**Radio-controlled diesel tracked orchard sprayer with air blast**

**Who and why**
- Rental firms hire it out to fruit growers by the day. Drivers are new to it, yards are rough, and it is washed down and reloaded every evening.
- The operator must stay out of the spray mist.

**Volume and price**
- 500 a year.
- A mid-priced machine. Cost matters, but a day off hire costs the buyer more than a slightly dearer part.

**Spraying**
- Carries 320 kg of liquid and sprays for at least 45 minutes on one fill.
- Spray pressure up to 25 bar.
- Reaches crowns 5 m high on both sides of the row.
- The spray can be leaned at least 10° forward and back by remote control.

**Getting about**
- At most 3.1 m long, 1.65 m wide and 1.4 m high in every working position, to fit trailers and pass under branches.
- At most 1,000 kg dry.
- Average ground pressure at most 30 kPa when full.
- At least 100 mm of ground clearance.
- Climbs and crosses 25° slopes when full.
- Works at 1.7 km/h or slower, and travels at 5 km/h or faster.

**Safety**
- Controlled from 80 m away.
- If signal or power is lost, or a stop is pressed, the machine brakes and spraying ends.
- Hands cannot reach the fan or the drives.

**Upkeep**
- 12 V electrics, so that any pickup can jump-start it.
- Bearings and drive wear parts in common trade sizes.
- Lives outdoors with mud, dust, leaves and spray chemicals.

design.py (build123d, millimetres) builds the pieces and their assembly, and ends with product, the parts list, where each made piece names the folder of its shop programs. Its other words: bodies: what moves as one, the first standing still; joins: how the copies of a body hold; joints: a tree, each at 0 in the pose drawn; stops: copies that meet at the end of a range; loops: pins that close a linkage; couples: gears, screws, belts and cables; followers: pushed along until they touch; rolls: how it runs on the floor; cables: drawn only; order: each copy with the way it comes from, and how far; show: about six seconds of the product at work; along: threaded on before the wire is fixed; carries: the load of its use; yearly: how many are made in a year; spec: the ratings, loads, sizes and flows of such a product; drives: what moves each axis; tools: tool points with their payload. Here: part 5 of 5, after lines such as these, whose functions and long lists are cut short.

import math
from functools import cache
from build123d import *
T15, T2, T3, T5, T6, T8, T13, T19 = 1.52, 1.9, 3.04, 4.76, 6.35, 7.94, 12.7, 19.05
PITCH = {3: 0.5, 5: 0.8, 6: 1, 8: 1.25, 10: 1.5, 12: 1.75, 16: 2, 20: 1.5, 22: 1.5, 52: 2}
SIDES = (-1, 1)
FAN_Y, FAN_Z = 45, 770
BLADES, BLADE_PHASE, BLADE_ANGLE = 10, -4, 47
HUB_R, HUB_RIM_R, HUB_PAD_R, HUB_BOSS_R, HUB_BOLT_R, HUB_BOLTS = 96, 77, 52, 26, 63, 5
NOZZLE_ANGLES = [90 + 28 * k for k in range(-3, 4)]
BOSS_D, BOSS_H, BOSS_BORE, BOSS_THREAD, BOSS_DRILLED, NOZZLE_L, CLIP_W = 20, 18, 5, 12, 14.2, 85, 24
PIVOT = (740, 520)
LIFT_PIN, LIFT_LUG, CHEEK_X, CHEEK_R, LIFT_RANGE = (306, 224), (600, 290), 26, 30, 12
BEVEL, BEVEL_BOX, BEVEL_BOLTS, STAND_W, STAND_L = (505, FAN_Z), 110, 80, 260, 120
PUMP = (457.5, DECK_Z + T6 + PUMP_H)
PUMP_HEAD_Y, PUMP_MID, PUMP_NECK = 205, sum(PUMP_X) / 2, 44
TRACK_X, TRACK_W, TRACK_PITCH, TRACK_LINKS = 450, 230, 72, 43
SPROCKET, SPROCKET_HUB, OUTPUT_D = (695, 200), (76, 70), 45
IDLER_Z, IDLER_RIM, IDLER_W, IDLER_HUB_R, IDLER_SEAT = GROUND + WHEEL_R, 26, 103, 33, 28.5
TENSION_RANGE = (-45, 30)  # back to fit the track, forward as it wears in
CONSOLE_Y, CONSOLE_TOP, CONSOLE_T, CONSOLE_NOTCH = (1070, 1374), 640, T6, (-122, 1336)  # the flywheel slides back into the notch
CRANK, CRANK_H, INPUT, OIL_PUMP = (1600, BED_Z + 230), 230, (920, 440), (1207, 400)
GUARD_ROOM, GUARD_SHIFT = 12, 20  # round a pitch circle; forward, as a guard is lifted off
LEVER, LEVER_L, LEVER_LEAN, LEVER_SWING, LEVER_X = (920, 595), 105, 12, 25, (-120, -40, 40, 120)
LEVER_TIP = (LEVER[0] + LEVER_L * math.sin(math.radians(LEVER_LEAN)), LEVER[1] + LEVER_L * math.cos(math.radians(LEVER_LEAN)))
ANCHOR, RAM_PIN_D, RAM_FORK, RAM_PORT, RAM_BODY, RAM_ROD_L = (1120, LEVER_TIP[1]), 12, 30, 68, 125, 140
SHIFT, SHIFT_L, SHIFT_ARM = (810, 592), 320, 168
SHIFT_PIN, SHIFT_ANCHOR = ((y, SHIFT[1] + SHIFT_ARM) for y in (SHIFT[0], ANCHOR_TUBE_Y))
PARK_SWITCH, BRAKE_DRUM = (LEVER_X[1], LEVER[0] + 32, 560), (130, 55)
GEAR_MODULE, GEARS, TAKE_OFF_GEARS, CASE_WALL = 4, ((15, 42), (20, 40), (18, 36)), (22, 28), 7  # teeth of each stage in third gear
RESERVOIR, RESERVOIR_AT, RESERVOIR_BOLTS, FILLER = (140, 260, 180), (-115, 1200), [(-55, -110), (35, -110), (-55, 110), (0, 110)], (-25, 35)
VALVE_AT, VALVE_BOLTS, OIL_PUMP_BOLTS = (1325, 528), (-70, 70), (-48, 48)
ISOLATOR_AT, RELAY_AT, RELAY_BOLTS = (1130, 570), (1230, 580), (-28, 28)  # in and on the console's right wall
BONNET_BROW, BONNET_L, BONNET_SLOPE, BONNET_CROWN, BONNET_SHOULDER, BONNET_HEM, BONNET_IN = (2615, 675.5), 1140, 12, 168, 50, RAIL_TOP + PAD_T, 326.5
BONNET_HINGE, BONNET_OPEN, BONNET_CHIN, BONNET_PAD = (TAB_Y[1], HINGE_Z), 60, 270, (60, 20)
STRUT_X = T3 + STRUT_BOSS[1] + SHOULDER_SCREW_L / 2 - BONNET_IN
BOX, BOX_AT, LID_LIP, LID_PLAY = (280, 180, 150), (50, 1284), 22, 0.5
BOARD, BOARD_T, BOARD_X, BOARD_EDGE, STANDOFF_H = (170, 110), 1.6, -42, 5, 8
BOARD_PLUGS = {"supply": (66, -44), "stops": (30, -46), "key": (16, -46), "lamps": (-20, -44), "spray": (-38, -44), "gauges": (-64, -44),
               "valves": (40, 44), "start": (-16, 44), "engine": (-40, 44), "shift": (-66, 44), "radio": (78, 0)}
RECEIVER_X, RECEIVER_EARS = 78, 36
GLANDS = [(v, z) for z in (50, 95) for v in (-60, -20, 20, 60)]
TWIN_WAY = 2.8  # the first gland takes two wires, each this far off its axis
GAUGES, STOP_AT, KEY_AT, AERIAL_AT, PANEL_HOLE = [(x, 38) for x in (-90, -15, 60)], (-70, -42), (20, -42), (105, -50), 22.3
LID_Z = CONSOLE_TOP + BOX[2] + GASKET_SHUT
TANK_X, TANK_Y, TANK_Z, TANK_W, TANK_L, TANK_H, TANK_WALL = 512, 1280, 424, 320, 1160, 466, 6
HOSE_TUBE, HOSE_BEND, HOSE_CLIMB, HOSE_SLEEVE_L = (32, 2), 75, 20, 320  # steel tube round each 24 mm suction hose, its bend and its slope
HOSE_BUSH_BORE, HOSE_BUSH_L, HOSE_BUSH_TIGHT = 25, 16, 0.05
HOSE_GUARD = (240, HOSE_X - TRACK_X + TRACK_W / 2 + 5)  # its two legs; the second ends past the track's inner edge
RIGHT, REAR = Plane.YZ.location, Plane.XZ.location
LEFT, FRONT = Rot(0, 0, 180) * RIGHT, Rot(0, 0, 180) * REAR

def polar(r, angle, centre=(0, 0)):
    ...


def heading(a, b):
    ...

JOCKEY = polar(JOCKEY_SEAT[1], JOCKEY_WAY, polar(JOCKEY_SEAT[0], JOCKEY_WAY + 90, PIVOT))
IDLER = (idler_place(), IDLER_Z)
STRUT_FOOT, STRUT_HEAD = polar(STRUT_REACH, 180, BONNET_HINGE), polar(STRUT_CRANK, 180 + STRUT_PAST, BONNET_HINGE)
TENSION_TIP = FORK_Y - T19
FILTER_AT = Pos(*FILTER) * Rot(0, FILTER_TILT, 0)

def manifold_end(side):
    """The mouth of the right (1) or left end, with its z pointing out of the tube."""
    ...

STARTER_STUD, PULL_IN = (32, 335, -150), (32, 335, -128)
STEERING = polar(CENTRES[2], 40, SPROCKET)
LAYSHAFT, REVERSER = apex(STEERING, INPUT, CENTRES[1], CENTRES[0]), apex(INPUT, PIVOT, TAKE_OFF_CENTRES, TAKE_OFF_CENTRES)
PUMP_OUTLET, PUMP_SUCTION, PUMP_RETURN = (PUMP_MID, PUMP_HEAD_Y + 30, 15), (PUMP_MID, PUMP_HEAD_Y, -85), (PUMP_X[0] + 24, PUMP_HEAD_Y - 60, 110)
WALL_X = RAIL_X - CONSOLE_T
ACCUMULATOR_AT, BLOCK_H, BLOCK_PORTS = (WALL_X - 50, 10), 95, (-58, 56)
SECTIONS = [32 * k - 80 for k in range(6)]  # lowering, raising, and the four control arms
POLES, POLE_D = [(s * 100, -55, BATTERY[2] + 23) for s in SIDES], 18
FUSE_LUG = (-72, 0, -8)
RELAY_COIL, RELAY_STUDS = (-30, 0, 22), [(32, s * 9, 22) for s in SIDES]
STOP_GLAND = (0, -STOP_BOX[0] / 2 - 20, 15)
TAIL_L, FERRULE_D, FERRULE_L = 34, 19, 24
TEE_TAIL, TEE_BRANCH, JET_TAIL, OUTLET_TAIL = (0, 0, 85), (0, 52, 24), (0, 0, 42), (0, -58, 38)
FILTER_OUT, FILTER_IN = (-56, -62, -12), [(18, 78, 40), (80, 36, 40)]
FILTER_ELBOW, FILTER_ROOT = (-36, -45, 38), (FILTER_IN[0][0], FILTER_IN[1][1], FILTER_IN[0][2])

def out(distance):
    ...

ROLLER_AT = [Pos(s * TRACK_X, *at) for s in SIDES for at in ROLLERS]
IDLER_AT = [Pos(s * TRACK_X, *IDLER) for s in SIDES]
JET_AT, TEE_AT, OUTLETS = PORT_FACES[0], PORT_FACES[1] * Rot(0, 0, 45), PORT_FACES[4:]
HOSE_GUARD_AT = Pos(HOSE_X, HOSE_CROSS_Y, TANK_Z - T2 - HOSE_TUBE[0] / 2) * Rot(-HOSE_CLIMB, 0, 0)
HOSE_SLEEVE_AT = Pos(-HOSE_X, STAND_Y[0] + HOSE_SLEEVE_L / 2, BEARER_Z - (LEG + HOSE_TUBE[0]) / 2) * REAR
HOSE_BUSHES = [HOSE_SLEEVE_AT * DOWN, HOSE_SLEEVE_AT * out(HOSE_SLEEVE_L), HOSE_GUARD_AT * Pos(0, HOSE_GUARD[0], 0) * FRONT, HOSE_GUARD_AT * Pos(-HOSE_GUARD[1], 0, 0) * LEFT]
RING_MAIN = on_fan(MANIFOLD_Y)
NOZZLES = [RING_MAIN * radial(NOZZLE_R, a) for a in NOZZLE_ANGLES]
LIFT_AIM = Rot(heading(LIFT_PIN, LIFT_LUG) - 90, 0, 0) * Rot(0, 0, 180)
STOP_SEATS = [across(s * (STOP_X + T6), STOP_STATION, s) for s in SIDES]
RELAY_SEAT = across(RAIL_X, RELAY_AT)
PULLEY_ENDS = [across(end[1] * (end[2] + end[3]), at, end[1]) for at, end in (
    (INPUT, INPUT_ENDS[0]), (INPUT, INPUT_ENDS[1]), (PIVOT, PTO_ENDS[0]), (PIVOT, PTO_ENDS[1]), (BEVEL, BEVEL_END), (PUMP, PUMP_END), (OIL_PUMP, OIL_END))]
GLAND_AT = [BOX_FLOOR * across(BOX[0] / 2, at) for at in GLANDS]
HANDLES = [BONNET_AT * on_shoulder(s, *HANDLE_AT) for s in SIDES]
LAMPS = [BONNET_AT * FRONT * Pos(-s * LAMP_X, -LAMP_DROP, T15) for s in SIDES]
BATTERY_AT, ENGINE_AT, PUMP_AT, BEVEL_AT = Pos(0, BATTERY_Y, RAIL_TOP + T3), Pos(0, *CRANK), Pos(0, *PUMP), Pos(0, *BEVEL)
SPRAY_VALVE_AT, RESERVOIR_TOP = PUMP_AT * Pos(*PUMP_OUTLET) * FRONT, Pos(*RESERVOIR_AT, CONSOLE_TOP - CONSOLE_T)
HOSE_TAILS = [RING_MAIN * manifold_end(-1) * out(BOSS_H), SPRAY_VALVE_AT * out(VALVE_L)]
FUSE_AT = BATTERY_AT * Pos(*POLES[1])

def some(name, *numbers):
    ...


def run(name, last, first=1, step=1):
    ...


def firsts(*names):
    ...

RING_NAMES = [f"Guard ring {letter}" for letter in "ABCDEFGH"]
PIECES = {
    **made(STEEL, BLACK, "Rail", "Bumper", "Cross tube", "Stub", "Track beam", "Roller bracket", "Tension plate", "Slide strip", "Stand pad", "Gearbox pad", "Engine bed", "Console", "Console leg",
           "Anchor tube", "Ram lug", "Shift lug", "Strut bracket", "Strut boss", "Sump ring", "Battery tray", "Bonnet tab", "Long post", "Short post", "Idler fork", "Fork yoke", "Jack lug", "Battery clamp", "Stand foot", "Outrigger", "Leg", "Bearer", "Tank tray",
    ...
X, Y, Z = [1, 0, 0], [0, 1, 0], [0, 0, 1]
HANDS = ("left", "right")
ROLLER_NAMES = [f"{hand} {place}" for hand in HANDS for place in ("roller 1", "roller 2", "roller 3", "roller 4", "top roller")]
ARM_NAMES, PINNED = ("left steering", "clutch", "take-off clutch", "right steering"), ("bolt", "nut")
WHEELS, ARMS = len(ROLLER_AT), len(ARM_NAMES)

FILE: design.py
def wheel_pair(name, k):
    """The two copies at the ends of wheel k; the idlers follow the rollers."""
    return some(name, 2 * k - 1, 2 * k)


def keyed(k):
    return [f"Shaft washer-{k}", f"Shaft bolt-{k}"]


def axle_ends(k):
    """The numbers of the shaft washers and bolts on wheel k's axle; they follow the pulleys' and the fan's."""
    return [len(PULLEY_ENDS) + 2 * k + j for j in (0, 1)]


def in_mesh(follows, drive, teeth, *between):
    return {"follows": follows, "drive": drive, "ratio": -teeth[0] / teeth[1], "between": list(between), "unit": True}


SUBFRAME = firsts("Low tube", "High tube", "Bearing plate", "Bevel stand", "Pump arm", "Pump plate", "Filter bracket", "Jockey bracket")
SUBFRAME += [c for n in ("Upright", "Lift arm", "Gusset", "Pivot pad", "Cheek", "Stop bracket") for c in run(n, 2)] + run("Crush sleeve", 4) + run("Plate sleeve", 4)
BODIES = {
    "frame": firsts("Rail"),
    "lift": SUBFRAME + some("Short post", 3, 4) + run("Pivot housing", 2) + run("Pivot outer ring", 2) + run("Foot washer", 8, 5) + run("Foot bolt", 8, 5) + run("Plate bolt", 4) + run("Plate nut", 4)
    + firsts("Back plate", "Bearing housing", "Bevel case", "Mouth flange", "Shroud", "Outlet flange", "Baffle", "Guard disc", *RING_NAMES, "Manifold", "Manifold plug", "Pump case",
             "Spray valve", "Filter head", "Filter ring", "Filter bowl", "Filter screen", "Fan belt guard", "Fan belt shield", "Pump belt guard", "Pump belt", "Lift bolt", "Lift nut", "Jockey axle", "Jockey washer", "Jockey nut")
    + run("Housing bolt", 4) + run("Fan outer ring", 2) + run("Fan circlip", 4) + run("Bevel bolt", 4) + run("Spacer", 4) + run("Spacer bolt", 8) + run("Guard spoke", 4) + run("Flange bolt", 7) + run("Flange nut", 7)
    + [c for n in ("boss", "body", "nut", "cap", "handle") for c in run(f"Nozzle {n}", 7)] + run("End boss", 2) + run("Hose tail", 2) + run("Manifold clip", 3) + run("Filter bolt", 2) + run("Fan belt", 2)
    + run("Washer", 4) + run("Washer", 21, 7) + run("Pump bolt", 4) + run("Cover bolt", 8, 5) + run("Arm bolt", 2) + run("Arm nut", 2) + run("Shield sleeve", 2) + run("Shield bolt", 2)
    + firsts("Pump belt shield", "Coupling guard", "Bevel shim") + run("Guard post", 2) + run("Coupling guard bolt", 2) + run("Bevel washer", 4)
    + run("Stop box", 2) + run("Stop screw", 4) + some("Stop button", 2, 3),
    "crank": firsts("Flywheel", "Engine pulley") + run("Flywheel screw", 4),
    "input": firsts("Input shaft", "Input pulley", "Small pulley") + keyed(1) + keyed(2),
    "take-off": firsts("Take-off shaft", "Fan pulley") + ["Small pulley-2"] + keyed(3) + keyed(4),
    "bevel input": firsts("Bevel input", "Bevel pulley") + keyed(5),
    "spray pump": firsts("Pump crank", "Pump pulley") + keyed(6),
    "oil pump": firsts("Oil pump shaft") + ["Small pulley-3"] + keyed(7),
    "fan": firsts("Fan shaft", "Hub sleeve", "Coupling", "Bevel output") + run("Key", 2) + run("Fan inner ring", 2) + run("Hub half", 2) + run("Blade", BLADES) + run("Hub bolt", HUB_BOLTS) + run("Hub nut", HUB_BOLTS) + keyed(8),
    "jockey": firsts("Jockey pulley"),
    "bonnet": firsts("Bonnet", "Bonnet nose", "Radiator duct") + [c for n in ("Hinge leaf", "Handle", "Lamp", "Lamp lens", "Lamp nut") for c in run(n, 2)] + run("Handle bolt", 4) + ["Strut boss-2", "Hinge screw-4"],
    "strut tube": firsts("Strut tube"), "strut rod": firsts("Strut rod"),
    "shift barrel": firsts("Shift barrel", "Link bolt", "Link nut"), "shift rod": ["Shift rod-1", "Link bolt-2", "Link nut-2"],
    "layshaft": firsts("Layshaft"), "steering shaft": firsts("Steering shaft"), "idler gear": firsts("Idler gear"), "gear lever": firsts("Gear lever"), "lift barrel": firsts("Lift barrel"), "lift rod": firsts("Lift rod"),
    **{name: [f"Roller-{k}"] + wheel_pair("Wheel outer ring", k) for k, name in enumerate(ROLLER_NAMES, 1)},
}
JOINTS = [{"name": name, "type": "hinge", "on": on, "moves": name, "at": [0, *at], "axis": X} for name, on, at in (
    ("crank", "frame", CRANK), ("input", "frame", INPUT), ("take-off", "frame", PIVOT), ("oil pump", "frame", OIL_PUMP),
    ("layshaft", "frame", LAYSHAFT), ("steering shaft", "frame", STEERING), ("idler gear", "frame", REVERSER))]

JOINTS += [
    {"name": "lift", "type": "hinge", "on": "frame", "moves": "lift", "at": [0, *PIVOT], "axis": [-1, 0, 0], "range": [-LIFT_RANGE, LIFT_RANGE]},
    {"name": "lift barrel", "type": "hinge", "on": "lift", "moves": "lift barrel", "at": [0, *LIFT_PIN], "axis": X},
    {"name": "lift rod", "type": "slide", "on": "lift barrel", "moves": "lift rod", "at": [0, *LIFT_LUG], "axis": [0, *polar(1, heading(LIFT_PIN, LIFT_LUG))], "range": [-33, 47]},
    {"name": "bevel input", "type": "hinge", "on": "lift", "moves": "bevel input", "at": [0, *BEVEL], "axis": X},
    {"name": "jockey", "type": "hinge", "on": "lift", "moves": "jockey", "at": [0, *JOCKEY], "axis": X},
    {"name": "spray pump", "type": "hinge", "on": "lift", "moves": "spray pump", "at": [0, *PUMP], "axis": X},
    {"name": "fan", "type": "hinge", "on": "lift", "moves": "fan", "at": [0, FAN_Y, FAN_Z], "axis": [0, -1, 0]},
    # reverse, neutral and three gears, 7 degrees apart, each held by a detent in the gearbox
    {"name": "gear lever", "type": "hinge", "on": "frame", "moves": "gear lever", "at": [0, *SHIFT], "axis": X, "range": [-7, 21]},
    {"name": "shift barrel", "type": "hinge", "on": "frame", "moves": "shift barrel", "at": [0, *SHIFT_ANCHOR], "axis": X},
    {"name": "shift rod", "type": "slide", "on": "shift barrel", "moves": "shift rod", "at": [0, *SHIFT_PIN], "axis": [0, -1, 0], "range": [-22, 62]},
    {"name": "bonnet", "type": "hinge", "on": "frame", "moves": "bonnet", "at": [0, *BONNET_HINGE], "axis": [-1, 0, 0], "range": [0, BONNET_OPEN], "holds_by": ["Strut tube-1", "Strut rod-1"]},
    {"name": "strut tube", "type": "hinge", "on": "bonnet", "moves": "strut tube", "at": [STRUT_X, *STRUT_HEAD], "axis": X},
    {"name": "strut rod", "type": "slide", "on": "strut tube", "moves": "strut rod", "at": [STRUT_X, *STRUT_FOOT], "axis": [0, *polar(1, heading(STRUT_HEAD, STRUT_FOOT))], "range": [-4, 72]},
    *[{"name": name, "type": "hinge", "on": "frame", "moves": name, "at": list(at.position), "axis": X} for name, at in zip(ROLLER_NAMES, ROLLER_AT)],
]
STOPS = [{"joint": "bonnet", "at": 0, "between": ["Bonnet-1", "Bonnet pad-1"]}, {"joint": "bonnet", "at": BONNET_OPEN, "between": ["Bonnet nose-1", "Bonnet tab-2"]}]
LOOPS = [{"between": ["lift rod", "frame"], "at": [0, *LIFT_LUG], "axis": X}, {"between": ["shift rod", "gear lever"], "at": [0, *SHIFT_PIN], "axis": X},
         {"between": ["strut rod", "frame"], "at": [STRUT_X, *STRUT_FOOT], "axis": X}]
COUPLES = [
    {"follows": "input", "drive": "crank", "between": ["Input pulley-1", "Engine pulley-1"], "belt": "Main belt-1"},
    in_mesh("layshaft", "input", GEARS[0], "Layshaft-1", "Input shaft-1"), in_mesh("steering shaft", "layshaft", GEARS[1], "Steering shaft-1", "Layshaft-1"),
    in_mesh("idler gear", "input", TAKE_OFF_GEARS, "Idler gear-1", "Input shaft-1"), in_mesh("take-off", "idler gear", TAKE_OFF_GEARS[::-1], "Take-off shaft-1", "Idler gear-1"),
    {"follows": "oil pump", "drive": "input", "between": ["Small pulley-3", "Small pulley-1"], "belt": "Oil belt-1"},
    {"follows": "bevel input", "drive": "take-off", "between": ["Bevel pulley-1", "Fan pulley-1"], "belt": "Fan belt-1"},
    {"follows": "jockey", "drive": "take-off", "between": ["Jockey pulley-1", "Fan pulley-1"], "belt": "Fan belt-1"},
    {"follows": "spray pump", "drive": "take-off", "between": ["Pump pulley-1", "Small pulley-2"], "belt": "Pump belt-1"},
    {"follows": "fan", "drive": "bevel input", "ratio": 1, "between": ["Bevel output-1", "Bevel input-1"], "unit": True},
]
DRIVES = [
    {"joint": "crank", "by": ["Engine block-1", "Flywheel-1"], "rated": 102, "peak": 115, "speed": 13200},
    # 7.9 kN at 63 bar, on an arm of 194 mm as drawn and 113 at the lowest; its weight lowers it, and the valve's poppet is its brake
    {"joint": "lift", "by": ["Lift barrel-1", "Lift rod-1"], "rated": 850, "peak": 940, "speed": 20, "brake": True},
    {"joint": "gear lever", "by": ["Shift barrel-1", "Shift rod-1"], "rated": 60, "peak": 67, "speed": 10, "brake": True},  # 400 N on 168 mm; its screw locks itself
]
FOLLOWERS = []
for k, (hand, s) in enumerate(zip(HANDS, SIDES), 1):
    wheel, x = WHEELS + k, s * TRACK_X
    BODIES[f"{hand} sprocket"] = [f"{n}-{k}" for n in ("Output shaft", "Sprocket", "Sprocket washer", "Sprocket bolt")]
    BODIES[f"{hand} tension screw"] = [f"Tension screw-{k}", f"Stop nut-{k}"]
    BODIES[f"{hand} tensioner"] = [f"Idler fork-{k}", f"Fork yoke-{k}", f"Wheel axle-{wheel}"] + wheel_pair("Wheel inner ring", wheel) + wheel_pair("Collar", wheel) + [c for j in axle_ends(wheel) for c in keyed(j)]
    BODIES[f"{hand} idler"] = [f"Idler-{k}"] + wheel_pair("Wheel outer ring", wheel)
    JOINTS += [
        {"name": f"{hand} sprocket", "type": "hinge", "on": "frame", "moves": f"{hand} sprocket", "at": [x, *SPROCKET], "axis": X},
        # The track pushes the fork back on the screw. The lock nut is slackened for this move, and the stop nut meets the tension plate before the screw can come out
        {"name": f"{hand} tension screw", "type": "screw", "on": "frame", "moves": f"{hand} tension screw", "at": [x, TENSION_TIP, IDLER_Z], "axis": Y, "pitch": PITCH[16], "range": [360 * travel / PITCH[16] for travel in TENSION_RANGE]},
        {"name": f"{hand} tensioner", "type": "slide", "on": "frame", "moves": f"{hand} tensioner", "at": [x, *IDLER], "axis": Y, "range": list(TENSION_RANGE)},
        {"name": f"{hand} idler", "type": "hinge", "on": f"{hand} tensioner", "moves": f"{hand} idler", "at": [x, *IDLER], "axis": X}]
    FOLLOWERS += [{"joint": f"{hand} tensioner", "between": [f"Fork yoke-{k}", f"Tension screw-{k}"], "pushed": True}]
    COUPLES += [{"follows": f"{hand} idler", "drive": f"{hand} sprocket", "between": [f"Idler-{k}", f"Sprocket-{k}"], "belt": f"Track-{k}"}]
    COUPLES += [{"follows": name, "drive": f"{hand} sprocket", "between": [f"Roller-{j}", f"Sprocket-{k}"], "belt": f"Track-{k}"} for j, name in enumerate(ROLLER_NAMES, 1) if name.startswith(hand)]
    COUPLES += [in_mesh(f"{hand} sprocket", "steering shaft", GEARS[2], f"Output shaft-{k}", "Steering shaft-1")]
for k, (name, x) in enumerate(zip(ARM_NAMES, LEVER_X), 1):
    BODIES[name] = [f"Control arm-{k}"]
    BODIES[f"{name} barrel"] = [f"Ram barrel-{k}", *[f"Ram {n}-{k}" for n in PINNED]]
    BODIES[f"{name} rod"] = [f"Ram rod-{k}", *[f"Ram {n}-{k + ARMS}" for n in PINNED]]
    JOINTS += [
        {"name": name, "type": "hinge", "on": "frame", "moves": name, "at": [x, *LEVER], "axis": X, "range": [0, LEVER_SWING]},
        {"name": f"{name} barrel", "type": "hinge", "on": "frame", "moves": f"{name} barrel", "at": [x, *ANCHOR], "axis": X},
        {"name": f"{name} rod", "type": "slide", "on": f"{name} barrel", "moves": f"{name} rod", "at": [x, *LEVER_TIP], "axis": [0, -1, 0], "range": [-3, 47]}]
    LOOPS += [{"between": [f"{name} rod", name], "at": [x, *LEVER_TIP], "axis": X}]
    DRIVES += [{"joint": name, "by": [f"Ram barrel-{k}", f"Ram rod-{k}"], "rated": 280, "peak": 300, "speed": 50}]  # 3.1 kN on 100 mm; dead, it vents, and the gearbox springs back to rest


def joined(how, piece, *others):
    return [[other, piece, how] for other in others]


JOINS = [
    # Screws in tapped holes go in with thread locker, and pipe threads with sealant; neither is listed
    # MIG fillet welds
    *[j for k in (1, 2) for j in (
        *joined("weld", f"Rail-{k}", *run("Cross tube", 2), *wheel_pair("Stub", k), *run("Engine bed", 2), f"Gearbox pad-{k}", "Console leg-1" if k == 1 else "Console-1", *firsts("Bumper", "Battery tray")),
        *joined("weld", f"Track beam-{k}", *wheel_pair("Stub", k), *wheel_pair("Slide strip", k), *wheel_pair("Stand pad", k), f"Roller bracket-{k}", f"Tension plate-{k}"),
        [f"Stop nut-{k}", f"Tension screw-{k}", "glue"], [f"Fork yoke-{k}", f"Idler fork-{k}", "weld"], [f"Bonnet tab-{2 * k - 1}", f"Stub-{2 * k}", "weld"], [f"Bonnet tab-{2 * k}", "Bumper-1", "weld"], [f"Bonnet pad-{k}", f"Stub-{2 * k}", "glue"],
        [f"Stop bracket-{k}", "High tube-1", "weld"], [f"Hinge leaf-{k}", "Bonnet-1", "weld"],
        *joined("weld", f"Upright-{k}", *firsts("Low tube", "High tube", "Bearing plate"), f"Lift arm-{k}", f"Gusset-{k}", f"Plate sleeve-{k}"),
        *joined("weld", f"Lift arm-{k}", f"Gusset-{k}", f"Pivot pad-{k}", "Bevel stand-1", *wheel_pair("Crush sleeve", k)),
        *joined("weld", f"Tank tray-{k}", *wheel_pair("Bearer", k), f"Sump ring-{k}"))],
    *joined("weld", "Console-1", "Console leg-1", "Anchor tube-1", *run("Ram lug", ARMS), *run("Short post", 2)), *joined("weld", "Console leg-1", *run("Long post", 2)),
    *joined("weld", "Anchor tube-1", "Shift lug-1", *run("Ram lug", ARMS)), *joined("weld", "Strut bracket-1", "Rail-1", "Strut boss-1"), ["Strut boss-2", "Hinge leaf-1", "weld"],
    *joined("weld", "Low tube-1", *run("Cheek", 2), *some("Plate sleeve", 3, 4), "Filter bracket-1"), *joined("weld", "Lift arm-2", *some("Short post", 3, 4), "Jockey bracket-1"),
    *joined("weld", "Pump arm-1", "Lift arm-1", "Pump plate-1"), ["Jack lug-1", "Engine bed-1", "weld"], ["Flywheel hood-1", "Main belt guard-1", "weld"],
    *[j for k in range(1, 5) for j in (*joined("weld", f"Outrigger-{k}", f"Stand foot-{k}", f"Leg-{k}"), [f"Bearer-{k}", f"Leg-{k}", "weld"])],
    *joined("weld", "Hose guard-1", "Tank tray-2", "Leg-3"), *joined("weld", "Hose sleeve-1", "Bearer-1", "Leg-1"),
    *joined("press", "Hose sleeve-1", *wheel_pair("Hose bush", 1)), *joined("press", "Hose guard-1", *wheel_pair("Hose bush", 2)),
    *joined("weld", "Shroud-1", "Mouth flange-1", "Outlet flange-1"), ["Baffle-1", "Outlet flange-1", "weld"], *joined("weld", "Bonnet-1", "Bonnet nose-1", "Radiator duct-1"),
    # resistance welds where the wires cross
    *[j for spoke in run("Guard spoke", 4) for j in joined("weld", spoke, *firsts("Guard disc", *RING_NAMES))],
    # The clips are TIG welded; the bosses are then silver brazed by torch
    *joined("solder", "Manifold-1", *run("Nozzle boss", 7), *run("End boss", 2)), *joined("weld", "Manifold-1", *run("Manifold clip", 3)),
    # spin welds
    *[j for k in (1, 2) for j in joined("weld", f"Tank-{k}", *some("Port boss", k, k + 2, k + 4), f"Filler neck-{k}")],
    *[j for k, wheel in enumerate(run("Roller", WHEELS) + run("Idler", 2), 1) for j in joined("press", wheel, *wheel_pair("Wheel outer ring", k))],
    *joined("press", "Fan shaft-1", *run("Fan inner ring", 2)), *joined("snap", "Bearing housing-1", *run("Fan circlip", 4)), *joined("snap", "Gearbox case-1", *run("Pivot circlip", 2)),
    *joined("press", "Control box-1", *run("Standoff", 8), *run("Clinch nut", 4)), ["Gasket-1", "Panel-1", "glue"], ["Battery pad-1", "Battery clamp-1", "glue"],
    ["Battery fuse-1", "Battery-1", "clamp"],
    # The straps are drawn tight by their ratchets
    *[j for k in (1, 2) for strap in wheel_pair("Strap", k) for j in joined("tie", strap, f"Tank-{k}", f"Tank tray-{k}")],
]


def put(names, way=None, travel=60):
    names = [names] if isinstance(names, str) else names
    return {"put": names, "from": list(way), "travel": travel} if way else {"put": names}


def wound(names, how="wound"):
    # Belts and tracks are endless: they are laid over their wheels with the tensioners slack
    return {"put": names, "in_place": how}


def group(name, *steps):
    return {"group": name, "steps": list(steps)}


def each(names, way, travel):
    return [put(name, way, travel) for name in names]


def lifted(name, rise):
    """A guard that comes off upward, with a step forward on the way."""
    return {"put": [name], "path": [[0, 0, rise], [0, GUARD_SHIFT, 0], [0, 0, 300]]}


def both(name, travel, numbers=(1, 2)):
    """One copy from the left, and one from the right."""
    return [put(f"{name}-{k}", (s, 0, 0), travel) for k, s in zip(numbers, SIDES)]


TO_LEFT, TO_RIGHT, BEHIND, AHEAD, BELOW, ABOVE = (-1, 0, 0), (1, 0, 0), (0, -1, 0), (0, 1, 0), (0, 0, -1), (0, 0, 1)
BEAM = (0, *polar(1, -BONNET_SLOPE))


def bearing_steps(k):
    ends = (2 * k - 1, 2 * k)
    return [*[put([f"Wheel inner ring-{j}", f"Wheel outer ring-{j}"], (s, 0, 0), 35) for j, s in zip(ends, SIDES)], *both("Collar", 20, ends)]


def axle_steps(k):
    return [put(f"Wheel axle-{k}", (math.copysign(1, (ROLLER_AT + IDLER_AT)[k - 1].position.X), 0, 0), 150), *both("Shaft washer", 10, axle_ends(k)), *both("Shaft bolt", 30, axle_ends(k))]


def pulley_steps(name, k, side, way=None):
    return [put(name, (side, 0, 0), way or 65), put(f"Shaft washer-{k}", (side, 0, 0), 10), put(f"Shaft bolt-{k}", (side, 0, 0), 28)]


def outward(angle):
    return (math.cos(math.radians(angle)), 0, math.sin(math.radians(angle)))


def end_way(side):
    return tuple(Plane(RING_MAIN * manifold_end(side)).z_dir)


ORDER = [
    # the carrier's frame is welded in a jig, then painted
    put("Rail-1"), put(run("Cross tube", 2), ABOVE), put("Rail-2", TO_RIGHT), put("Bumper-1", AHEAD), put(run("Stub", 4), ABOVE),
    *[step for k, hand in enumerate(HANDS, 1) for step in (
        group(f"{hand} beam", put(f"Track beam-{k}"), put(f"Tension plate-{k}", BELOW, 130), put(wheel_pair("Slide strip", k), BELOW, 70), put(f"Roller bracket-{k}", ABOVE), put(wheel_pair("Stand pad", k), (SIDES[k - 1], 0, 0))),
        put(f"@{hand} beam", BELOW, 130))],
    put(run("Gearbox pad", 2) + run("Engine bed", 2) + run("Bonnet tab", 4) + firsts("Battery tray", "Strut bracket", "Console leg"), ABOVE), put("Console-1", ABOVE), put("Anchor tube-1", ABOVE),
    put(run("Ram lug", ARMS) + ["Shift lug-1"], ABOVE), put("Jack lug-1", ABOVE), put([*run("Long post", 2), "Strut boss-1"], TO_LEFT), put(run("Short post", 2), TO_RIGHT),
    # running gear
    put(run("Tension nut", 2), BELOW, 110), put(run("Tension screw", 2), BEHIND, 125), put(run("Stop nut", 2), AHEAD, 20),
    *[step for k, name in enumerate(ROLLER_NAMES, 1) for step in (group(name, put(f"Roller-{k}"), *bearing_steps(k)), put(f"@{name}", ABOVE if "top" in name else BELOW, 90), *axle_steps(k))],
    *[step for k, hand in enumerate(HANDS, 1) for step in (
        group(f"{hand} fork", put(f"Idler fork-{k}"), put(f"Fork yoke-{k}", BEHIND, 20)), put(f"@{hand} fork", AHEAD, 225),
        group(f"{hand} idler", put(f"Idler-{k}"), *bearing_steps(WHEELS + k)), put(f"@{hand} idler", AHEAD, 180), *axle_steps(WHEELS + k))],
    put(firsts("Gearbox case", "Input shaft", "Layshaft", "Steering shaft", "Idler gear", "Take-off shaft", "Gear lever") + run("Output shaft", 2) + run("Control arm", ARMS), ABOVE, 600),
    put(run("Gearbox bolt", 4), ABOVE, 35), put("Park switch-1", AHEAD, 15),
    *both("Sprocket", 75), *both("Sprocket washer", 10), *both("Sprocket bolt", 40),
    # hydraulics
    put("Reservoir-1", BELOW, 60), put(run("Console bolt", 4), ABOVE, 20),
    {"put": firsts("Oil pump", "Oil pump shaft"), "path": [[-55, 0, 0], [0, 300, 0]]}, put(some("Washer", 5, 6), TO_RIGHT, 10), put(some("Pump bolt", 5, 6), TO_RIGHT, 25),
    put("Start relay-1", TO_RIGHT, 20), put(run("Relay bolt", 2), TO_RIGHT, 22), put(run("Relay nut", 2), TO_LEFT, 15),
    {"put": ["Isolator-1"], "path": [[-55, 0, 0], [0, -120, 0]]}, put("Isolator nut-1", TO_RIGHT, 55),
    put("Valve block-1", AHEAD, 110), put(some("Console bolt", 5, 6), TO_RIGHT, 20), put("Accumulator-1", BELOW, 16),
    *[step for k in range(ARMS, 0, -1) for step in (
        put([f"Ram barrel-{k}", f"Ram rod-{k}"], ABOVE), put(some("Ram bolt", k, k + ARMS), TO_LEFT, 50.5), put(some("Ram nut", k, k + ARMS), TO_RIGHT, 22))],
    {"put": firsts("Shift barrel", "Shift rod"), "path": [[0, 0, 45], [0, 60, 0], [0, 0, 200]]}, put(run("Link bolt", 2), TO_LEFT, 42), put(run("Link nut", 2), TO_RIGHT, 18),
    # electrics
    put("Battery-1", ABOVE), group("clamp", put("Battery clamp-1"), put("Battery pad-1", BELOW, 210)), put("@clamp", ABOVE, 215), put(run("Battery bolt", 2), ABOVE, 25), put(run("Battery nut", 2), BELOW, 20),
    put("Battery fuse-1", ABOVE, 25),
    group("control box", put("Control box-1"), put(run("Standoff", 8), BELOW, 10), put(run("Clinch nut", 2), AHEAD, 5), put(run("Clinch nut", 4, 3), BEHIND, 5),
          put(firsts("Twin gland") + run("Gland", len(GLANDS) - 1), TO_RIGHT, 15), put(run("Gland nut", len(GLANDS)), TO_LEFT, 10), put(firsts("Driver board", "Receiver"), ABOVE, 150), put(run("Board screw", 8), ABOVE, 10)),
    put("@control box", ABOVE), put(run("Box screw", 4), ABOVE, 15),
    group("panel", put("Panel-1"), put("Gasket-1", BELOW, 25), put(firsts("Stop button", "Key switch", "Aerial") + run("Gauge", 3), ABOVE, 45),
          put(firsts("Aerial nut") + run("Gauge ring", 3), BELOW, 45), put(firsts("Stop contacts", "Key contacts"), BELOW, 20)),
    put("@panel", ABOVE), put(run("Panel screw", 2), BEHIND, 12), put(run("Panel screw", 4, 3), AHEAD, 12),
    # engine and belts
    put(firsts("Engine block", "Flywheel", "Fuel tank", "Radiator", "Air cleaner", "Silencer"), ABOVE, 500), put(run("Foot washer", 4), BELOW, 10), put(run("Foot bolt", 4), BELOW, 45),
    put("Jack nut-1", BEHIND, 10), put("Jack screw-1", BEHIND, 65),
    {"put": ["Engine pulley-1"], "path": [[-11, 0, 0], [0, 0, 400]]}, put(run("Flywheel screw", 4), TO_LEFT, 35),
    *[put([f"Pivot {n}-{k}" for n in ("housing", "outer ring", "inner ring")], (s, 0, 0), 125) for k, s in enumerate(SIDES, 1)], *both("Pivot circlip", 75),
    # the lifting subframe
    group("subframe", put("Low tube-1"), put(run("Upright", 2), ABOVE), put("High tube-1", ABOVE), put("Bearing plate-1", BEHIND), put(run("Lift arm", 2), AHEAD), put(run("Gusset", 2), AHEAD),
          put(run("Crush sleeve", 2), TO_LEFT, 55), put(run("Crush sleeve", 4, 3), TO_RIGHT, 55), put(run("Plate sleeve", 4), BEHIND, 55), put(["Jockey bracket-1", *run("Stop bracket", 2)], ABOVE),
          put(run("Pivot pad", 2) + run("Cheek", 2), BELOW), put("Bevel stand-1", ABOVE), put("Pump arm-1", TO_LEFT), put("Pump plate-1", ABOVE), put("Filter bracket-1", AHEAD), put(some("Short post", 3, 4), TO_RIGHT)),
    group("lift", put("@subframe"), put("Coupling guard bolt-1", TO_LEFT, 15), put("Pump belt shield-1", AHEAD, 550), *each(run("Guard post", 2), TO_LEFT, 20), *each(run("Arm bolt", 2), TO_RIGHT, 70)),
    put("@lift", BEHIND, 400), *[{"put": [f"Foot {n}-{k}"], "path": [[0, 0, -drop], [0, 15 * q, 0]]} for n, drop in (("washer", 10), ("bolt", 45)) for k, q in enumerate(SIDES * 2, 5)],
    put(run("Long sleeve", 2), TO_LEFT, 20), put("Main belt shield-1", TO_LEFT, 100), put(run("Sleeve bolt", 2), TO_LEFT, 35),
    *pulley_steps("Input pulley-1", 1, -1), *pulley_steps("Small pulley-1", 2, 1), *pulley_steps("Small pulley-3", 7, 1), wound(run("Main belt", 4) + ["Oil belt-1"]),
    put(firsts("Lift barrel", "Lift rod"), BEHIND, 80), put(run("Lift bolt", 2), TO_LEFT, 92), put(run("Lift nut", 2), TO_RIGHT, 25),
    put("Back plate-1", BEHIND), put(run("Plate bolt", 4), BEHIND, 75), *each(run("Plate nut", 4), AHEAD, 20),
    group("fan spindle", put("Bearing housing-1"), put("Fan circlip-2", BEHIND, 30), put("Fan circlip-3", AHEAD, 30), put("Fan shaft-1", BEHIND, 260),
          put(["Fan inner ring-1", "Fan outer ring-1"], BEHIND, 140), put(["Fan inner ring-2", "Fan outer ring-2"], AHEAD, 130), put("Fan circlip-1", BEHIND, 125), put("Fan circlip-4", AHEAD, 110),
          put("Hub sleeve-1", BEHIND, 125), put(run("Key", 2), outward(BLADE_PHASE), 10)),
    put("@fan spindle", BEHIND, 110), put(run("Housing bolt", 4), BEHIND, 30), {"put": ["Coupling-1"], "path": [[0, 105, 0], [0, 0, 450]]},
    put("Bevel shim-1", ABOVE, 10), put(firsts("Bevel case", "Bevel input", "Bevel output"), AHEAD, 50), put(run("Bevel washer", 4), BELOW, 10), put(run("Bevel bolt", 4), BELOW, 28),
    put("Coupling guard-1", ABOVE, 400), put("Coupling guard bolt-2", TO_RIGHT, 15),
    *each(run("Shield sleeve", 2), TO_RIGHT, 20), put("Fan belt shield-1", TO_RIGHT, 80), put(run("Shield bolt", 2), TO_RIGHT, 85), *each(run("Arm nut", 2), TO_LEFT, 20),
    *pulley_steps("Fan pulley-1", 4, 1), *pulley_steps("Bevel pulley-1", 5, 1), *pulley_steps("Small pulley-2", 3, -1, 33),
    put(firsts("Jockey axle", "Jockey pulley"), TO_RIGHT, 35), put("Jockey washer-1", TO_LEFT, 25), put("Jockey nut-1", TO_LEFT, 25),
    group("spray pump", put(firsts("Pump case", "Pump crank")), put("Spray valve-1", AHEAD, 20), put("Hose tail-2", AHEAD, 15), *pulley_steps("Pump pulley-1", 6, 1)),
    put("@spray pump", ABOVE, 200), put(run("Washer", 4), BELOW, 10), put(run("Pump bolt", 4), BELOW, 25), wound(run("Fan belt", 2) + ["Pump belt-1"]),
    # shroud, rotor and guard
    group("shroud", put("Shroud-1"), put("Mouth flange-1", BEHIND), put("Outlet flange-1", AHEAD), put("Baffle-1", AHEAD)),
    group("manifold", put("Manifold-1"), *[put(f"Nozzle boss-{k}", outward(a), 10) for k, a in enumerate(NOZZLE_ANGLES, 1)], *[put(f"End boss-{k}", end_way(s), 15) for k, s in enumerate(SIDES, 1)],
          put(run("Manifold clip", 3), BEHIND), put("Hose tail-1", end_way(-1), 15), put("Manifold plug-1", end_way(1), 15),
          *[put([f"Nozzle {n}-{k}" for n in ("body", "nut", "cap", "handle")], outward(a), 15) for k, a in enumerate(NOZZLE_ANGLES, 1)]),
    group("air outlet", put("@shroud"), put(run("Spacer", 4), AHEAD), *each(run("Washer", 17, 11), BEHIND, 10), *each(run("Spacer bolt", 4), BEHIND, 25), put("@manifold", AHEAD, 130),
          put(run("Flange bolt", 7, 5), BEHIND, 25), put(run("Flange nut", 7, 5), AHEAD, 20)),
    put("@air outlet", BEHIND, 270), *each(run("Spacer bolt", 8, 5), AHEAD, 25),
    group("rotor", put("Hub half-2"), put(run("Blade", BLADES), BEHIND), put("Hub half-1", BEHIND), put(run("Hub bolt", HUB_BOLTS), BEHIND), put(run("Hub nut", HUB_BOLTS), AHEAD, 20)),
    put("@rotor", BEHIND, 90), put("Shaft washer-8", BEHIND, 10), put("Shaft bolt-8", BEHIND, 30),
    group("guard", put("Guard disc-1"), put(run("Guard spoke", 4), AHEAD, 10), put(firsts(*RING_NAMES), BEHIND, 10)),
    put("@guard", BEHIND, 20), put(run("Washer", 10, 7), BEHIND, 10), put(run("Flange bolt", 4), BEHIND, 25), *each(run("Washer", 21, 18), AHEAD, 20), *each(run("Flange nut", 4), AHEAD, 20),
    put(firsts("Filter head", "Filter ring", "Filter bowl", "Filter screen"), AHEAD, 30), put(run("Filter bolt", 2), BEHIND, 15),
    *both("Stop box", 20), put(run("Stop screw", 2), TO_RIGHT, 18), put(run("Stop screw", 4, 3), TO_LEFT, 18), *both("Stop button", 15, (2, 3)),
    # covers
    group("main guard", put("Main belt guard-1"), put("Flywheel hood-1", ABOVE, 20)), lifted("@main guard", 240), lifted("Pump belt guard-1", 70), put(some("Cover bolt", 1, 2, 7, 8), TO_LEFT, 20),
    put("Fan belt guard-1", TO_RIGHT, 70), {"put": ["Oil belt guard-1"], "path": [[40, 0, 0], [0, 0, 500]]}, put(run("Cover bolt", 6, 3), TO_RIGHT, 20),
    put(run("Bonnet pad", 2), ABOVE, 20), put(firsts("Strut tube", "Strut rod"), TO_LEFT, 20), put("Hinge screw-3", TO_LEFT, 25),
    group("bonnet", put("Bonnet-1"), put("Radiator duct-1", TO_LEFT), put("Hinge leaf-1", TO_RIGHT, 20), put("Strut boss-2", TO_RIGHT, 20), put("Hinge leaf-2", TO_LEFT, 20), put("Bonnet nose-1", AHEAD, 20),
          *[put([f"Lamp-{k}", f"Lamp lens-{k}"], BEAM, 25) for k in (1, 2)], put(run("Lamp nut", 2), tuple(-Vector(BEAM)), 20),
          *[step for k, at in enumerate(HANDLES, 1) for step in (put(f"Handle-{k}", Plane(at).z_dir, 20), put(wheel_pair("Handle bolt", k), -Plane(at).z_dir, 15))]),
    put("@bonnet", ABOVE, 620), *both("Hinge screw", 25), put("Hinge screw-4", TO_RIGHT, 25),
    # tracks and tanks
    wound(run("Track", 2)),
    *[step for k, (hand, s) in enumerate(zip(HANDS, SIDES), 1) for step in (
        group(f"{hand} stand", put(f"Tank tray-{k}"), put([f"Sump ring-{k}", *wheel_pair("Bearer", k)], BELOW), put(wheel_pair("Leg", k), BELOW), put(wheel_pair("Outrigger", k), (-s, 0, 0)), put(wheel_pair("Stand foot", k), (-s, 0, 0)),
              put("Hose sleeve-1" if s < 0 else "Hose guard-1", BELOW)),
        put(f"@{hand} stand", (s, 0, 0), 260), put(run("Stand bolt", 4 * k, 4 * k - 3), (s, 0, 0), 25),
        *[put(f"Hose bush-{n}", tuple(Plane(HOSE_BUSHES[n - 1]).z_dir), HOSE_BUSH_L + 4) for n in (2 * k - 1, 2 * k)],
        group(f"{hand} tank", put(f"Tank-{k}"), put(f"Filler neck-{k}", ABOVE, 20), put(f"Port boss-{k}", BEHIND, 20), put(f"Port boss-{k + 2}", AHEAD, 20), put(f"Port boss-{k + 4}", BELOW, 20),
              put("Tank jet-1" if s < 0 else "Tank tee-1", BEHIND, 80), put(f"Drain plug-{k}", AHEAD, 20), put(f"Basket-{k}", ABOVE, 160), put(f"Tank lid-{k}", ABOVE, 25)),
        put(f"@{hand} tank", ABOVE, 90), put(f"Outlet valve-{k}", BELOW, 20), wound(wheel_pair("Strap", k), "tied"), put(wheel_pair("Ratchet", k), (s, 0, 0)), wound(wheel_pair("Strap tail", k)))],
]


def cable(d, finish, *way):
    """A body's name holds for the points after it. A point is (x, y, z), or ((x, y, z), direction) where the direction is fixed."""
    points = []
    for item in way:
        if isinstance(item, str):
            body = item
        else:
            points.append((body, *item) if len(item) == 2 else (body, item, None))
    at = [Vector(p[1]) for p in points]
    aim = [Vector(p[2]) if p[2] else (at[k] - at[k - 1]).normalized() + (at[k + 1] - at[k]).normalized() for k, p in enumerate(points)]
    return {"d": d, "finish": finish, "through": [[p[0], list(a), list(v.normalized())] for p, a, v in zip(points, at, aim)]}


def mouth(place, tip, root, way=1):
    """Where a hose leaves a tail (way 1), or arrives on it."""
    a, b = (place * Pos(*root)).position, (place * Pos(*tip)).position
    return (tuple(b), tuple((b - a) * way))


def terminal(name, way=1):
    x, y = BOARD_PLUGS[name]
    return ((BOX_AT[0] + BOARD_X + x, BOX_AT[1] + y, CONSOLE_TOP + STANDOFF_H + BOARD_T), (0, 0, way))


def gland(k, way=1, aside=0):
    """Through a gland, from inside out (way 1) or from outside in."""
    return [(tuple((GLAND_AT[k] * Pos(aside, 0, z)).position), (way, 0, 0)) for z in (-12, 32)[::way]]


def under_panel(at, depth, way=-1, aside=0):
    return ((BOX_AT[0] + at[0], BOX_AT[1] + at[1] + aside, LID_Z - depth), (0, 0, way))


RED_HOSE, THIN_HOSE, CREAM_HOSE, OIL_HOSE, RED_WIRE, BLACK_WIRE = "#f0203c plastic", "#ec3a1c plastic", "#f5dc9a plastic", "black rubber", "red plastic", "black plastic"
ORIGIN, PORT_X = (0, 0, 0), WALL_X - 40
TEE_ROOT, OUTLET_ROOT = (0, 0, TEE_BRANCH[2]), (0, 0, OUTLET_TAIL[2])
GUARD_WAY = [((0, HOSE_GUARD[0]), -90), *[(polar(HOSE_BEND, -a, (-HOSE_BEND, HOSE_BEND)), -90 - a) for a in (0, 45, 90)], ((-HOSE_GUARD[1], 0), 180)]  # place and heading
IN_GUARD = [mouth(HOSE_GUARD_AT, at, polar(-1, way, at)) for at, way in GUARD_WAY]
IN_SLEEVE = [(tuple((HOSE_SLEEVE_AT * out(z)).position), BEHIND) for z in (0, HOSE_SLEEVE_L)]
# The two tanks' hoses meet in the filter's head, with no valve between them: the tanks are drawn together and keep one level, however the surplus divides
SUCTION = [
    cable(24, RED_HOSE, "frame", mouth(OUTLETS[1], OUTLET_TAIL, OUTLET_ROOT), *IN_GUARD, ((235, 705, 372), (-0.3, -1, -0.35)), (150, 555, 345), "lift", (-150, 480, 365), (-350, 420, 430),
          mouth(FILTER_AT, FILTER_IN[1], FILTER_ROOT, -1)),
    cable(24, RED_HOSE, "frame", mouth(OUTLETS[0], OUTLET_TAIL, OUTLET_ROOT), *IN_SLEEVE, "lift", mouth(FILTER_AT, FILTER_IN[0], FILTER_ROOT, -1)),
    cable(24, RED_HOSE, "lift", mouth(FILTER_AT, FILTER_OUT, FILTER_ELBOW), (-645, 288, 262), (-625, 335, 205), (-603, 420, 228), (-525, 485, 355), (-340, 575, 420), (PUMP_MID, 640, 560),
          mouth(PUMP_AT, PUMP_SUCTION, (*PUMP_SUCTION[:2], 0), -1)),
]
DELIVERY = [
    cable(16, CREAM_HOSE, "lift", mouth(HOSE_TAILS[1], (0, 0, TAIL_L), ORIGIN), ((-280, 845, 835), ABOVE), ((-255, 750, 950), (0, -1, 0.2)), (-270, 540, 940), (-370, 440, 820), (-470, 420, 620), (-550, 385, 545), (-555, 290, 540), (-485, 225, 545), (-315, 215, 530),
          mouth(HOSE_TAILS[0], (0, 0, TAIL_L), ORIGIN, -1)),
    cable(17, THIN_HOSE, "lift", (tuple((PUMP_AT * Pos(*PUMP_RETURN)).position), BEHIND), (-240, 480, 880), (40, 430, 895), (300, 455, 815), "frame", (425, 620, 575), mouth(TEE_AT, TEE_BRANCH, TEE_ROOT, -1)),
    cable(24, RED_HOSE, "frame", mouth(TEE_AT, TEE_TAIL, ORIGIN), (500, 500, 437), (380, 470, 425), ((0, 500, 415), TO_LEFT), (-380, 520, 470), mouth(JET_AT, JET_TAIL, ORIGIN, -1)),
]
RESERVOIR_X, RESERVOIR_Z = RESERVOIR_AT[0] + RESERVOIR[0] / 2 + 20, CONSOLE_TOP - CONSOLE_T
SECTION_PORTS = [((PORT_X, VALVE_AT[0] - 50, VALVE_AT[1] + z), BEHIND) for z in SECTIONS[1:]]
PRESSURE_PORT, RETURN_PORT = ((WALL_X - 85, VALVE_AT[0] + 31, VALVE_AT[1] + z) for z in BLOCK_PORTS)
RAM_WAYS = [[(90, 1205, 515), (10, 1100, 530), (-70, 1030, 580)], [(95, 1205, 548), (20, 1110, 565)], [(105, 1205, 585), (55, 1105, 590)], [(150, 1150, 600), (128, 1080, 606)]]
HYDRAULICS = [
    cable(16, OIL_HOSE, "frame", ((RESERVOIR_X, RESERVOIR_AT[1], RESERVOIR_Z + 25 - RESERVOIR[2]), TO_RIGHT), ((26, 1204, 439), (0.3, 0, -1)), ((WALL_X - 117, *OIL_PUMP), TO_RIGHT)),
    cable(12, OIL_HOSE, "frame", ((WALL_X - 65, OIL_PUMP[0], OIL_PUMP[1] - 50), BELOW), ((90, 1245, 300), (-1, 1, 0)), ((45, 1310, 380), (0, 0.3, 1)), (PRESSURE_PORT, TO_RIGHT)),
    cable(12, OIL_HOSE, "frame", (RETURN_PORT, TO_LEFT), ((RESERVOIR_X, RESERVOIR_AT[1] + 100, RESERVOIR_Z - 50), TO_LEFT)),
    cable(10, OIL_HOSE, "frame", SECTION_PORTS[0], (150, 1130, 470), (140, 980, 375), (130, 760, 360), (115, 610, 320), "lift barrel", (45, 470, 310), mouth(Pos(0, *LIFT_PIN) * LIFT_AIM, (0, 36, 90), (0, 36, 0), -1)),
    *[cable(10, OIL_HOSE, "frame", port, *way, f"{name} barrel", ((x, ANCHOR[0] - RAM_PORT, ANCHOR[1] - 30), ABOVE)) for name, x, port, way in zip(ARM_NAMES, LEVER_X, SECTION_PORTS[1:], RAM_WAYS)],
]
STUDS = [(WALL_X - 58, ISOLATOR_AT[0] + s * 13, ISOLATOR_AT[1]) for s in SIDES]
MINUS, PLUS = tuple((BATTERY_AT * Pos(*POLES[0])).position), tuple((FUSE_AT * Pos(*FUSE_LUG)).position)
FUEL_SOLENOID, GOVERNOR, STARTER, STARTER_PULL_IN = (tuple((ENGINE_AT * Pos(*at)).position) for at in ((245, 150, 10), (225, 78, 92), STARTER_STUD, PULL_IN))
RELAY_PLUG, *RELAY_OUT = (tuple((RELAY_SEAT * Pos(*at)).position) for at in (RELAY_COIL, *RELAY_STUDS))
LAMP_STUDS = [tuple((at * out(-18)).position) for at in LAMPS]
STOP_GLANDS = [tuple((seat * Pos(*STOP_GLAND)).position) for seat in STOP_SEATS]
# The battery's and the lamps' leads pass under the cylinder head, 100 mm or more from the exhaust
WIRING = [
    cable(12, RED_WIRE, "frame", (PLUS, TO_LEFT), ((-45, 2285, 462), (-0.8, -1, -0.7)), ((-62, 2255, 385), (0, -0.2, -1)), (-45, 2220, 312), ((20, 2110, 275), (0.3, -1, 0)), (90, 1965, 275), (215, 1885, 278), ((240, 1700, 275), BEHIND), (225, 1430, 280), (50, 1340, 275), (40, 1170, 330), ((80, 1143, 500), (0.1, 0, 1)), (STUDS[1], TO_RIGHT)),
    cable(12, RED_WIRE, "frame", (STUDS[0], TO_LEFT), ((80, 1115, 490), (-0.2, 0, -1)), (20, 1150, 315), (30, 1350, 290), (195, 1400, 300), (215, 1560, 305), (205, 1820, 310), (130, 1935, 340), (STARTER, TO_LEFT)),
    cable(12, BLACK_WIRE, "frame", (MINUS, TO_LEFT), (-175, 2260, 465), (-160, 2150, 430), ((-85, CRANK[0] + 520, CRANK[1] - 75), TO_RIGHT)),
    cable(4, RED_WIRE, "frame", (STUDS[0], TO_LEFT), (115, 1080, 560), (200, 1045, 600), (255, 1150, 690), *gland(0, -1, -TWIN_WAY), terminal("supply", -1)),
    cable(4, BLACK_WIRE, "frame", terminal("supply"), (105, 1232, 688), *gland(0, 1, TWIN_WAY), (280, 1290, 640), (250, 1440, 560), ((155, CRANK[0] - 110, CRANK[1] + 60), TO_LEFT)),
    cable(3, RED_WIRE, "frame", terminal("key"), under_panel(KEY_AT, 45, 1, -10)),
    cable(3, RED_WIRE, "frame", under_panel(KEY_AT, 45, -1, 10), ((25, 1252, 715), TO_LEFT), under_panel(STOP_AT, 45, 1, 10)),
    cable(3, RED_WIRE, "frame", under_panel(STOP_AT, 45, -1, -10), terminal("key", -1)),
    cable(7, BLACK_WIRE, "frame", terminal("stops"), (85, 1228, 722), *gland(4), (290, 1130, 700), ((305, *PIVOT), BEHIND), "lift", (325, 500, 640), (STOP_GLANDS[1], ABOVE)),

    cable(7, BLACK_WIRE, "lift", (STOP_GLANDS[1], BELOW), ((300, 345, 895), TO_LEFT), ((-300, 345, 895), TO_LEFT), (STOP_GLANDS[0], ABOVE)),
    cable(9, BLACK_WIRE, "frame", terminal("valves"), (90, 1340, 690), *gland(3), (265, 1385, 650), (225, 1425, 560), ((WALL_X - 18, VALVE_AT[0] + 58, VALVE_AT[1]), BEHIND)),
    cable(9, BLACK_WIRE, "frame", terminal("engine"), (40, 1340, 728), *gland(7), (280, 1410, 720), (285, 1620, 610), (GOVERNOR, TO_LEFT)),
    cable(6, BLACK_WIRE, "frame", (GOVERNOR, TO_RIGHT), (285, 1715, 545), (FUEL_SOLENOID, TO_LEFT)),
    cable(7, BLACK_WIRE, "frame", terminal("start"), (60, 1308, 690), *gland(2), (265, 1250, 660), (250, 1165, 605), (RELAY_PLUG, AHEAD)),
    cable(7, BLACK_WIRE, "frame", (RELAY_PLUG, BEHIND), (240, 1130, 615), (190, 1020, 590), (10, 1030, 548), mouth(Pos(*PARK_SWITCH) * FRONT, (0, 0, 32), ORIGIN, -1)),
    *[cable(5, RED_WIRE, "frame", (stud, AHEAD), (225, 1420, stud[2] - 40), (215, 1640, end[2] + 25), (160, 1915, end[2] + 15), (end, TO_LEFT)) for stud, end in zip(RELAY_OUT, (STARTER, STARTER_PULL_IN))],
    cable(7, BLACK_WIRE, "frame", terminal("shift"), (0, 1305, 715), *gland(6), (262, 1240, 770), (200, 1130, 800), mouth(Pos(0, *SHIFT_ANCHOR) * REAR, (20, 40, 45), (0, 40, 45), -1)),
    cable(7, BLACK_WIRE, "frame", terminal("lamps"), (50, 1260, 688), *gland(1), (300, 1340, 640), (290, 1480, 380), (262, 1740, 285), (225, 1902, 278), (100, 1982, 275), ((38, 2115, 275), AHEAD),
          (100, 2255, 290), (235, 2315, 300), ((280, 2440, 300), AHEAD), "bonnet", (270, 2485, 350), (LAMP_STUDS[1], BEAM)),
    cable(7, BLACK_WIRE, "bonnet", mouth(LAMPS[1], (0, 0, -18), ORIGIN), ((0, 2510, 500), TO_LEFT), (LAMP_STUDS[0], BEAM)),
    cable(7, BLACK_WIRE, "frame", terminal("spray"), (30, 1265, 715), *gland(5), (270, 1180, 750), (150, 1000, 770), (70, 820, 715), "lift", (-105, 760, 780), (-240, 810, 815), mouth(SPRAY_VALVE_AT, (0, 48, 70), (0, 48, 0), -1)),
    cable(3, BLACK_WIRE, "frame", terminal("radio"), ((106, 1284, 692), TO_RIGHT), ((BOX_AT[0] + RECEIVER_X, BOX_AT[1], CONSOLE_TOP + STANDOFF_H + 22), BELOW)),
    cable(3, BLACK_WIRE, "frame", under_panel(AERIAL_AT, 10 - T15), ((BOX_AT[0] + RECEIVER_X, BOX_AT[1] - 8, CONSOLE_TOP + STANDOFF_H + 22), BELOW)),
    *[cable(4, BLACK_WIRE, "frame", terminal("gauges"), under_panel(at, 42 - T15, 1)) for at in GAUGES],
]

product = {
    "name": "Tracked orchard air-blast sprayer",
    "yearly": 500,
    "pieces": PIECES,
    "bodies": BODIES,
    "joins": JOINS,
    "joints": JOINTS,
    "stops": STOPS,
    "loops": LOOPS,
    "couples": COUPLES,
    "followers": FOLLOWERS,
    "drives": DRIVES,
    "rolls": {"along": Y, "wheels": [["left sprocket", "Sprocket-1"]], "driven_by": "left sprocket"},
    "tools": [{"on": f"Tank-{k}", "at": [s * TANK_X, TANK_Y, TANK_Z + TANK_H / 2], "payload_kg": 160} for k, s in enumerate(SIDES, 1)],
    "carries": [{"on": [f"Tank tray-{k}"], "newtons": 1600} for k in (1, 2)],
    # One 12 V rail: 70 Ah battery, charged by the engine's generator and regulator (14 V, 20 A) at the starter's stud; minus is the engine block.
    # Battery - 250 A fuse on its pole - isolator - starter (35 mm2, 250 A). The isolator's 20 A fused tap - board input (2.5 mm2) - main relay on the board - all outputs.
    # The main relay's coil (0.1 A) lies in series with the key switch and the three stop buttons (NC): one on the panel, one on each side at the rear.
    # Dead is safe: the fuel solenoid stops the engine, the spray valve shuts, the poppet holds the lift, and the rams vent, so that the main and
    # take-off clutches spring open and the parking brake springs on. A burst hose or a lost oil belt does the same, and so does the board on loss of signal.
    # Board, 5 V rail (7805, 0.1 A): microcontroller and radio receiver (3-core lead).
    # Board, high-side outputs, each a 50 A transistor behind a very fast 3 A fuse of its own, so that a lead chafed to earth
    # blows that fuse, spares the transistor and switches nothing on: clutch, take-off, left, right, raise, lower
    # (valve block, 1.2 A each, 7-core); fuel solenoid (1 A) with the governor's actuator (1 A, pulse signal) and the gauges' senders (engine harness);
    # spray valve (1.2 A, 2-core over the lift's pivot); two lamps (1.5 A, 2-core past the bonnet's hinge); gauges (0.3 A); shift actuator (3 A, pulse signal, 3-core).
    # The unswitched feeds have branch fuses on the board: governor 3 A, shift actuator 5 A, gauges 1 A.
    # Start output - park switch - start relay's coil (1 A), so that the engine cranks only with the clutch open and the brake on;
    # the relay's contact joins the starter's stud to its pull-in terminal (4 mm2, 40 A).
    # Oil: the charging valve fills the accumulator and then lets the pump run free, and the seat valves hold the rams without flow.
    # Cables and hoses are tied to the frame about every 300 mm; the ties are left out
    "cables": SUCTION + DELIVERY + HYDRAULICS + WIRING,
    "order": ORDER,
    "show": [
        {"move": {"gear lever": 21, "lift": -LIFT_RANGE}, "seconds": 0.8},
        {"move": {"lift": 0, "clutch": LEVER_SWING, "take-off clutch": LEVER_SWING}, "seconds": 0.6},
        {"move": {"crank": 4800}, "seconds": 3, "steady": True},
        {"move": {"crank": 6400, "lift": LIFT_RANGE}, "seconds": 1, "steady": True},
        {"move": {"clutch": 0, "take-off clutch": 0, "left steering": LEVER_SWING, "right steering": LEVER_SWING}, "seconds": 0.6},
    ],
    "spec": {"grams": 840000, "volts": 12,
             "loads": [*[{"on": f"Ram lug-{k}", "newtons": 3700, "way": Y, "at": [x, *ANCHOR]} for k, x in enumerate(LEVER_X, 1)],  # at 75 bar
                       {"on": "Idler-1", "newtons": 9100, "way": list(BEHIND), "at": [-TRACK_X, *IDLER]},  # twice the pull of a track that slips
                       {"in": "Manifold-1", "bar": 25}, *[{"in": f"Tank-{k}", "bar": 0.05} for k in (1, 2)]],  # the tanks are vented
             "flows": [{"of": "water", "bar": 25, "in": list((HOSE_TAILS[0] * out(TAIL_L - 4)).position), "out": list((NOZZLES[3] * out(NOZZLE_L - 6)).position), "bore": 4}]},
}
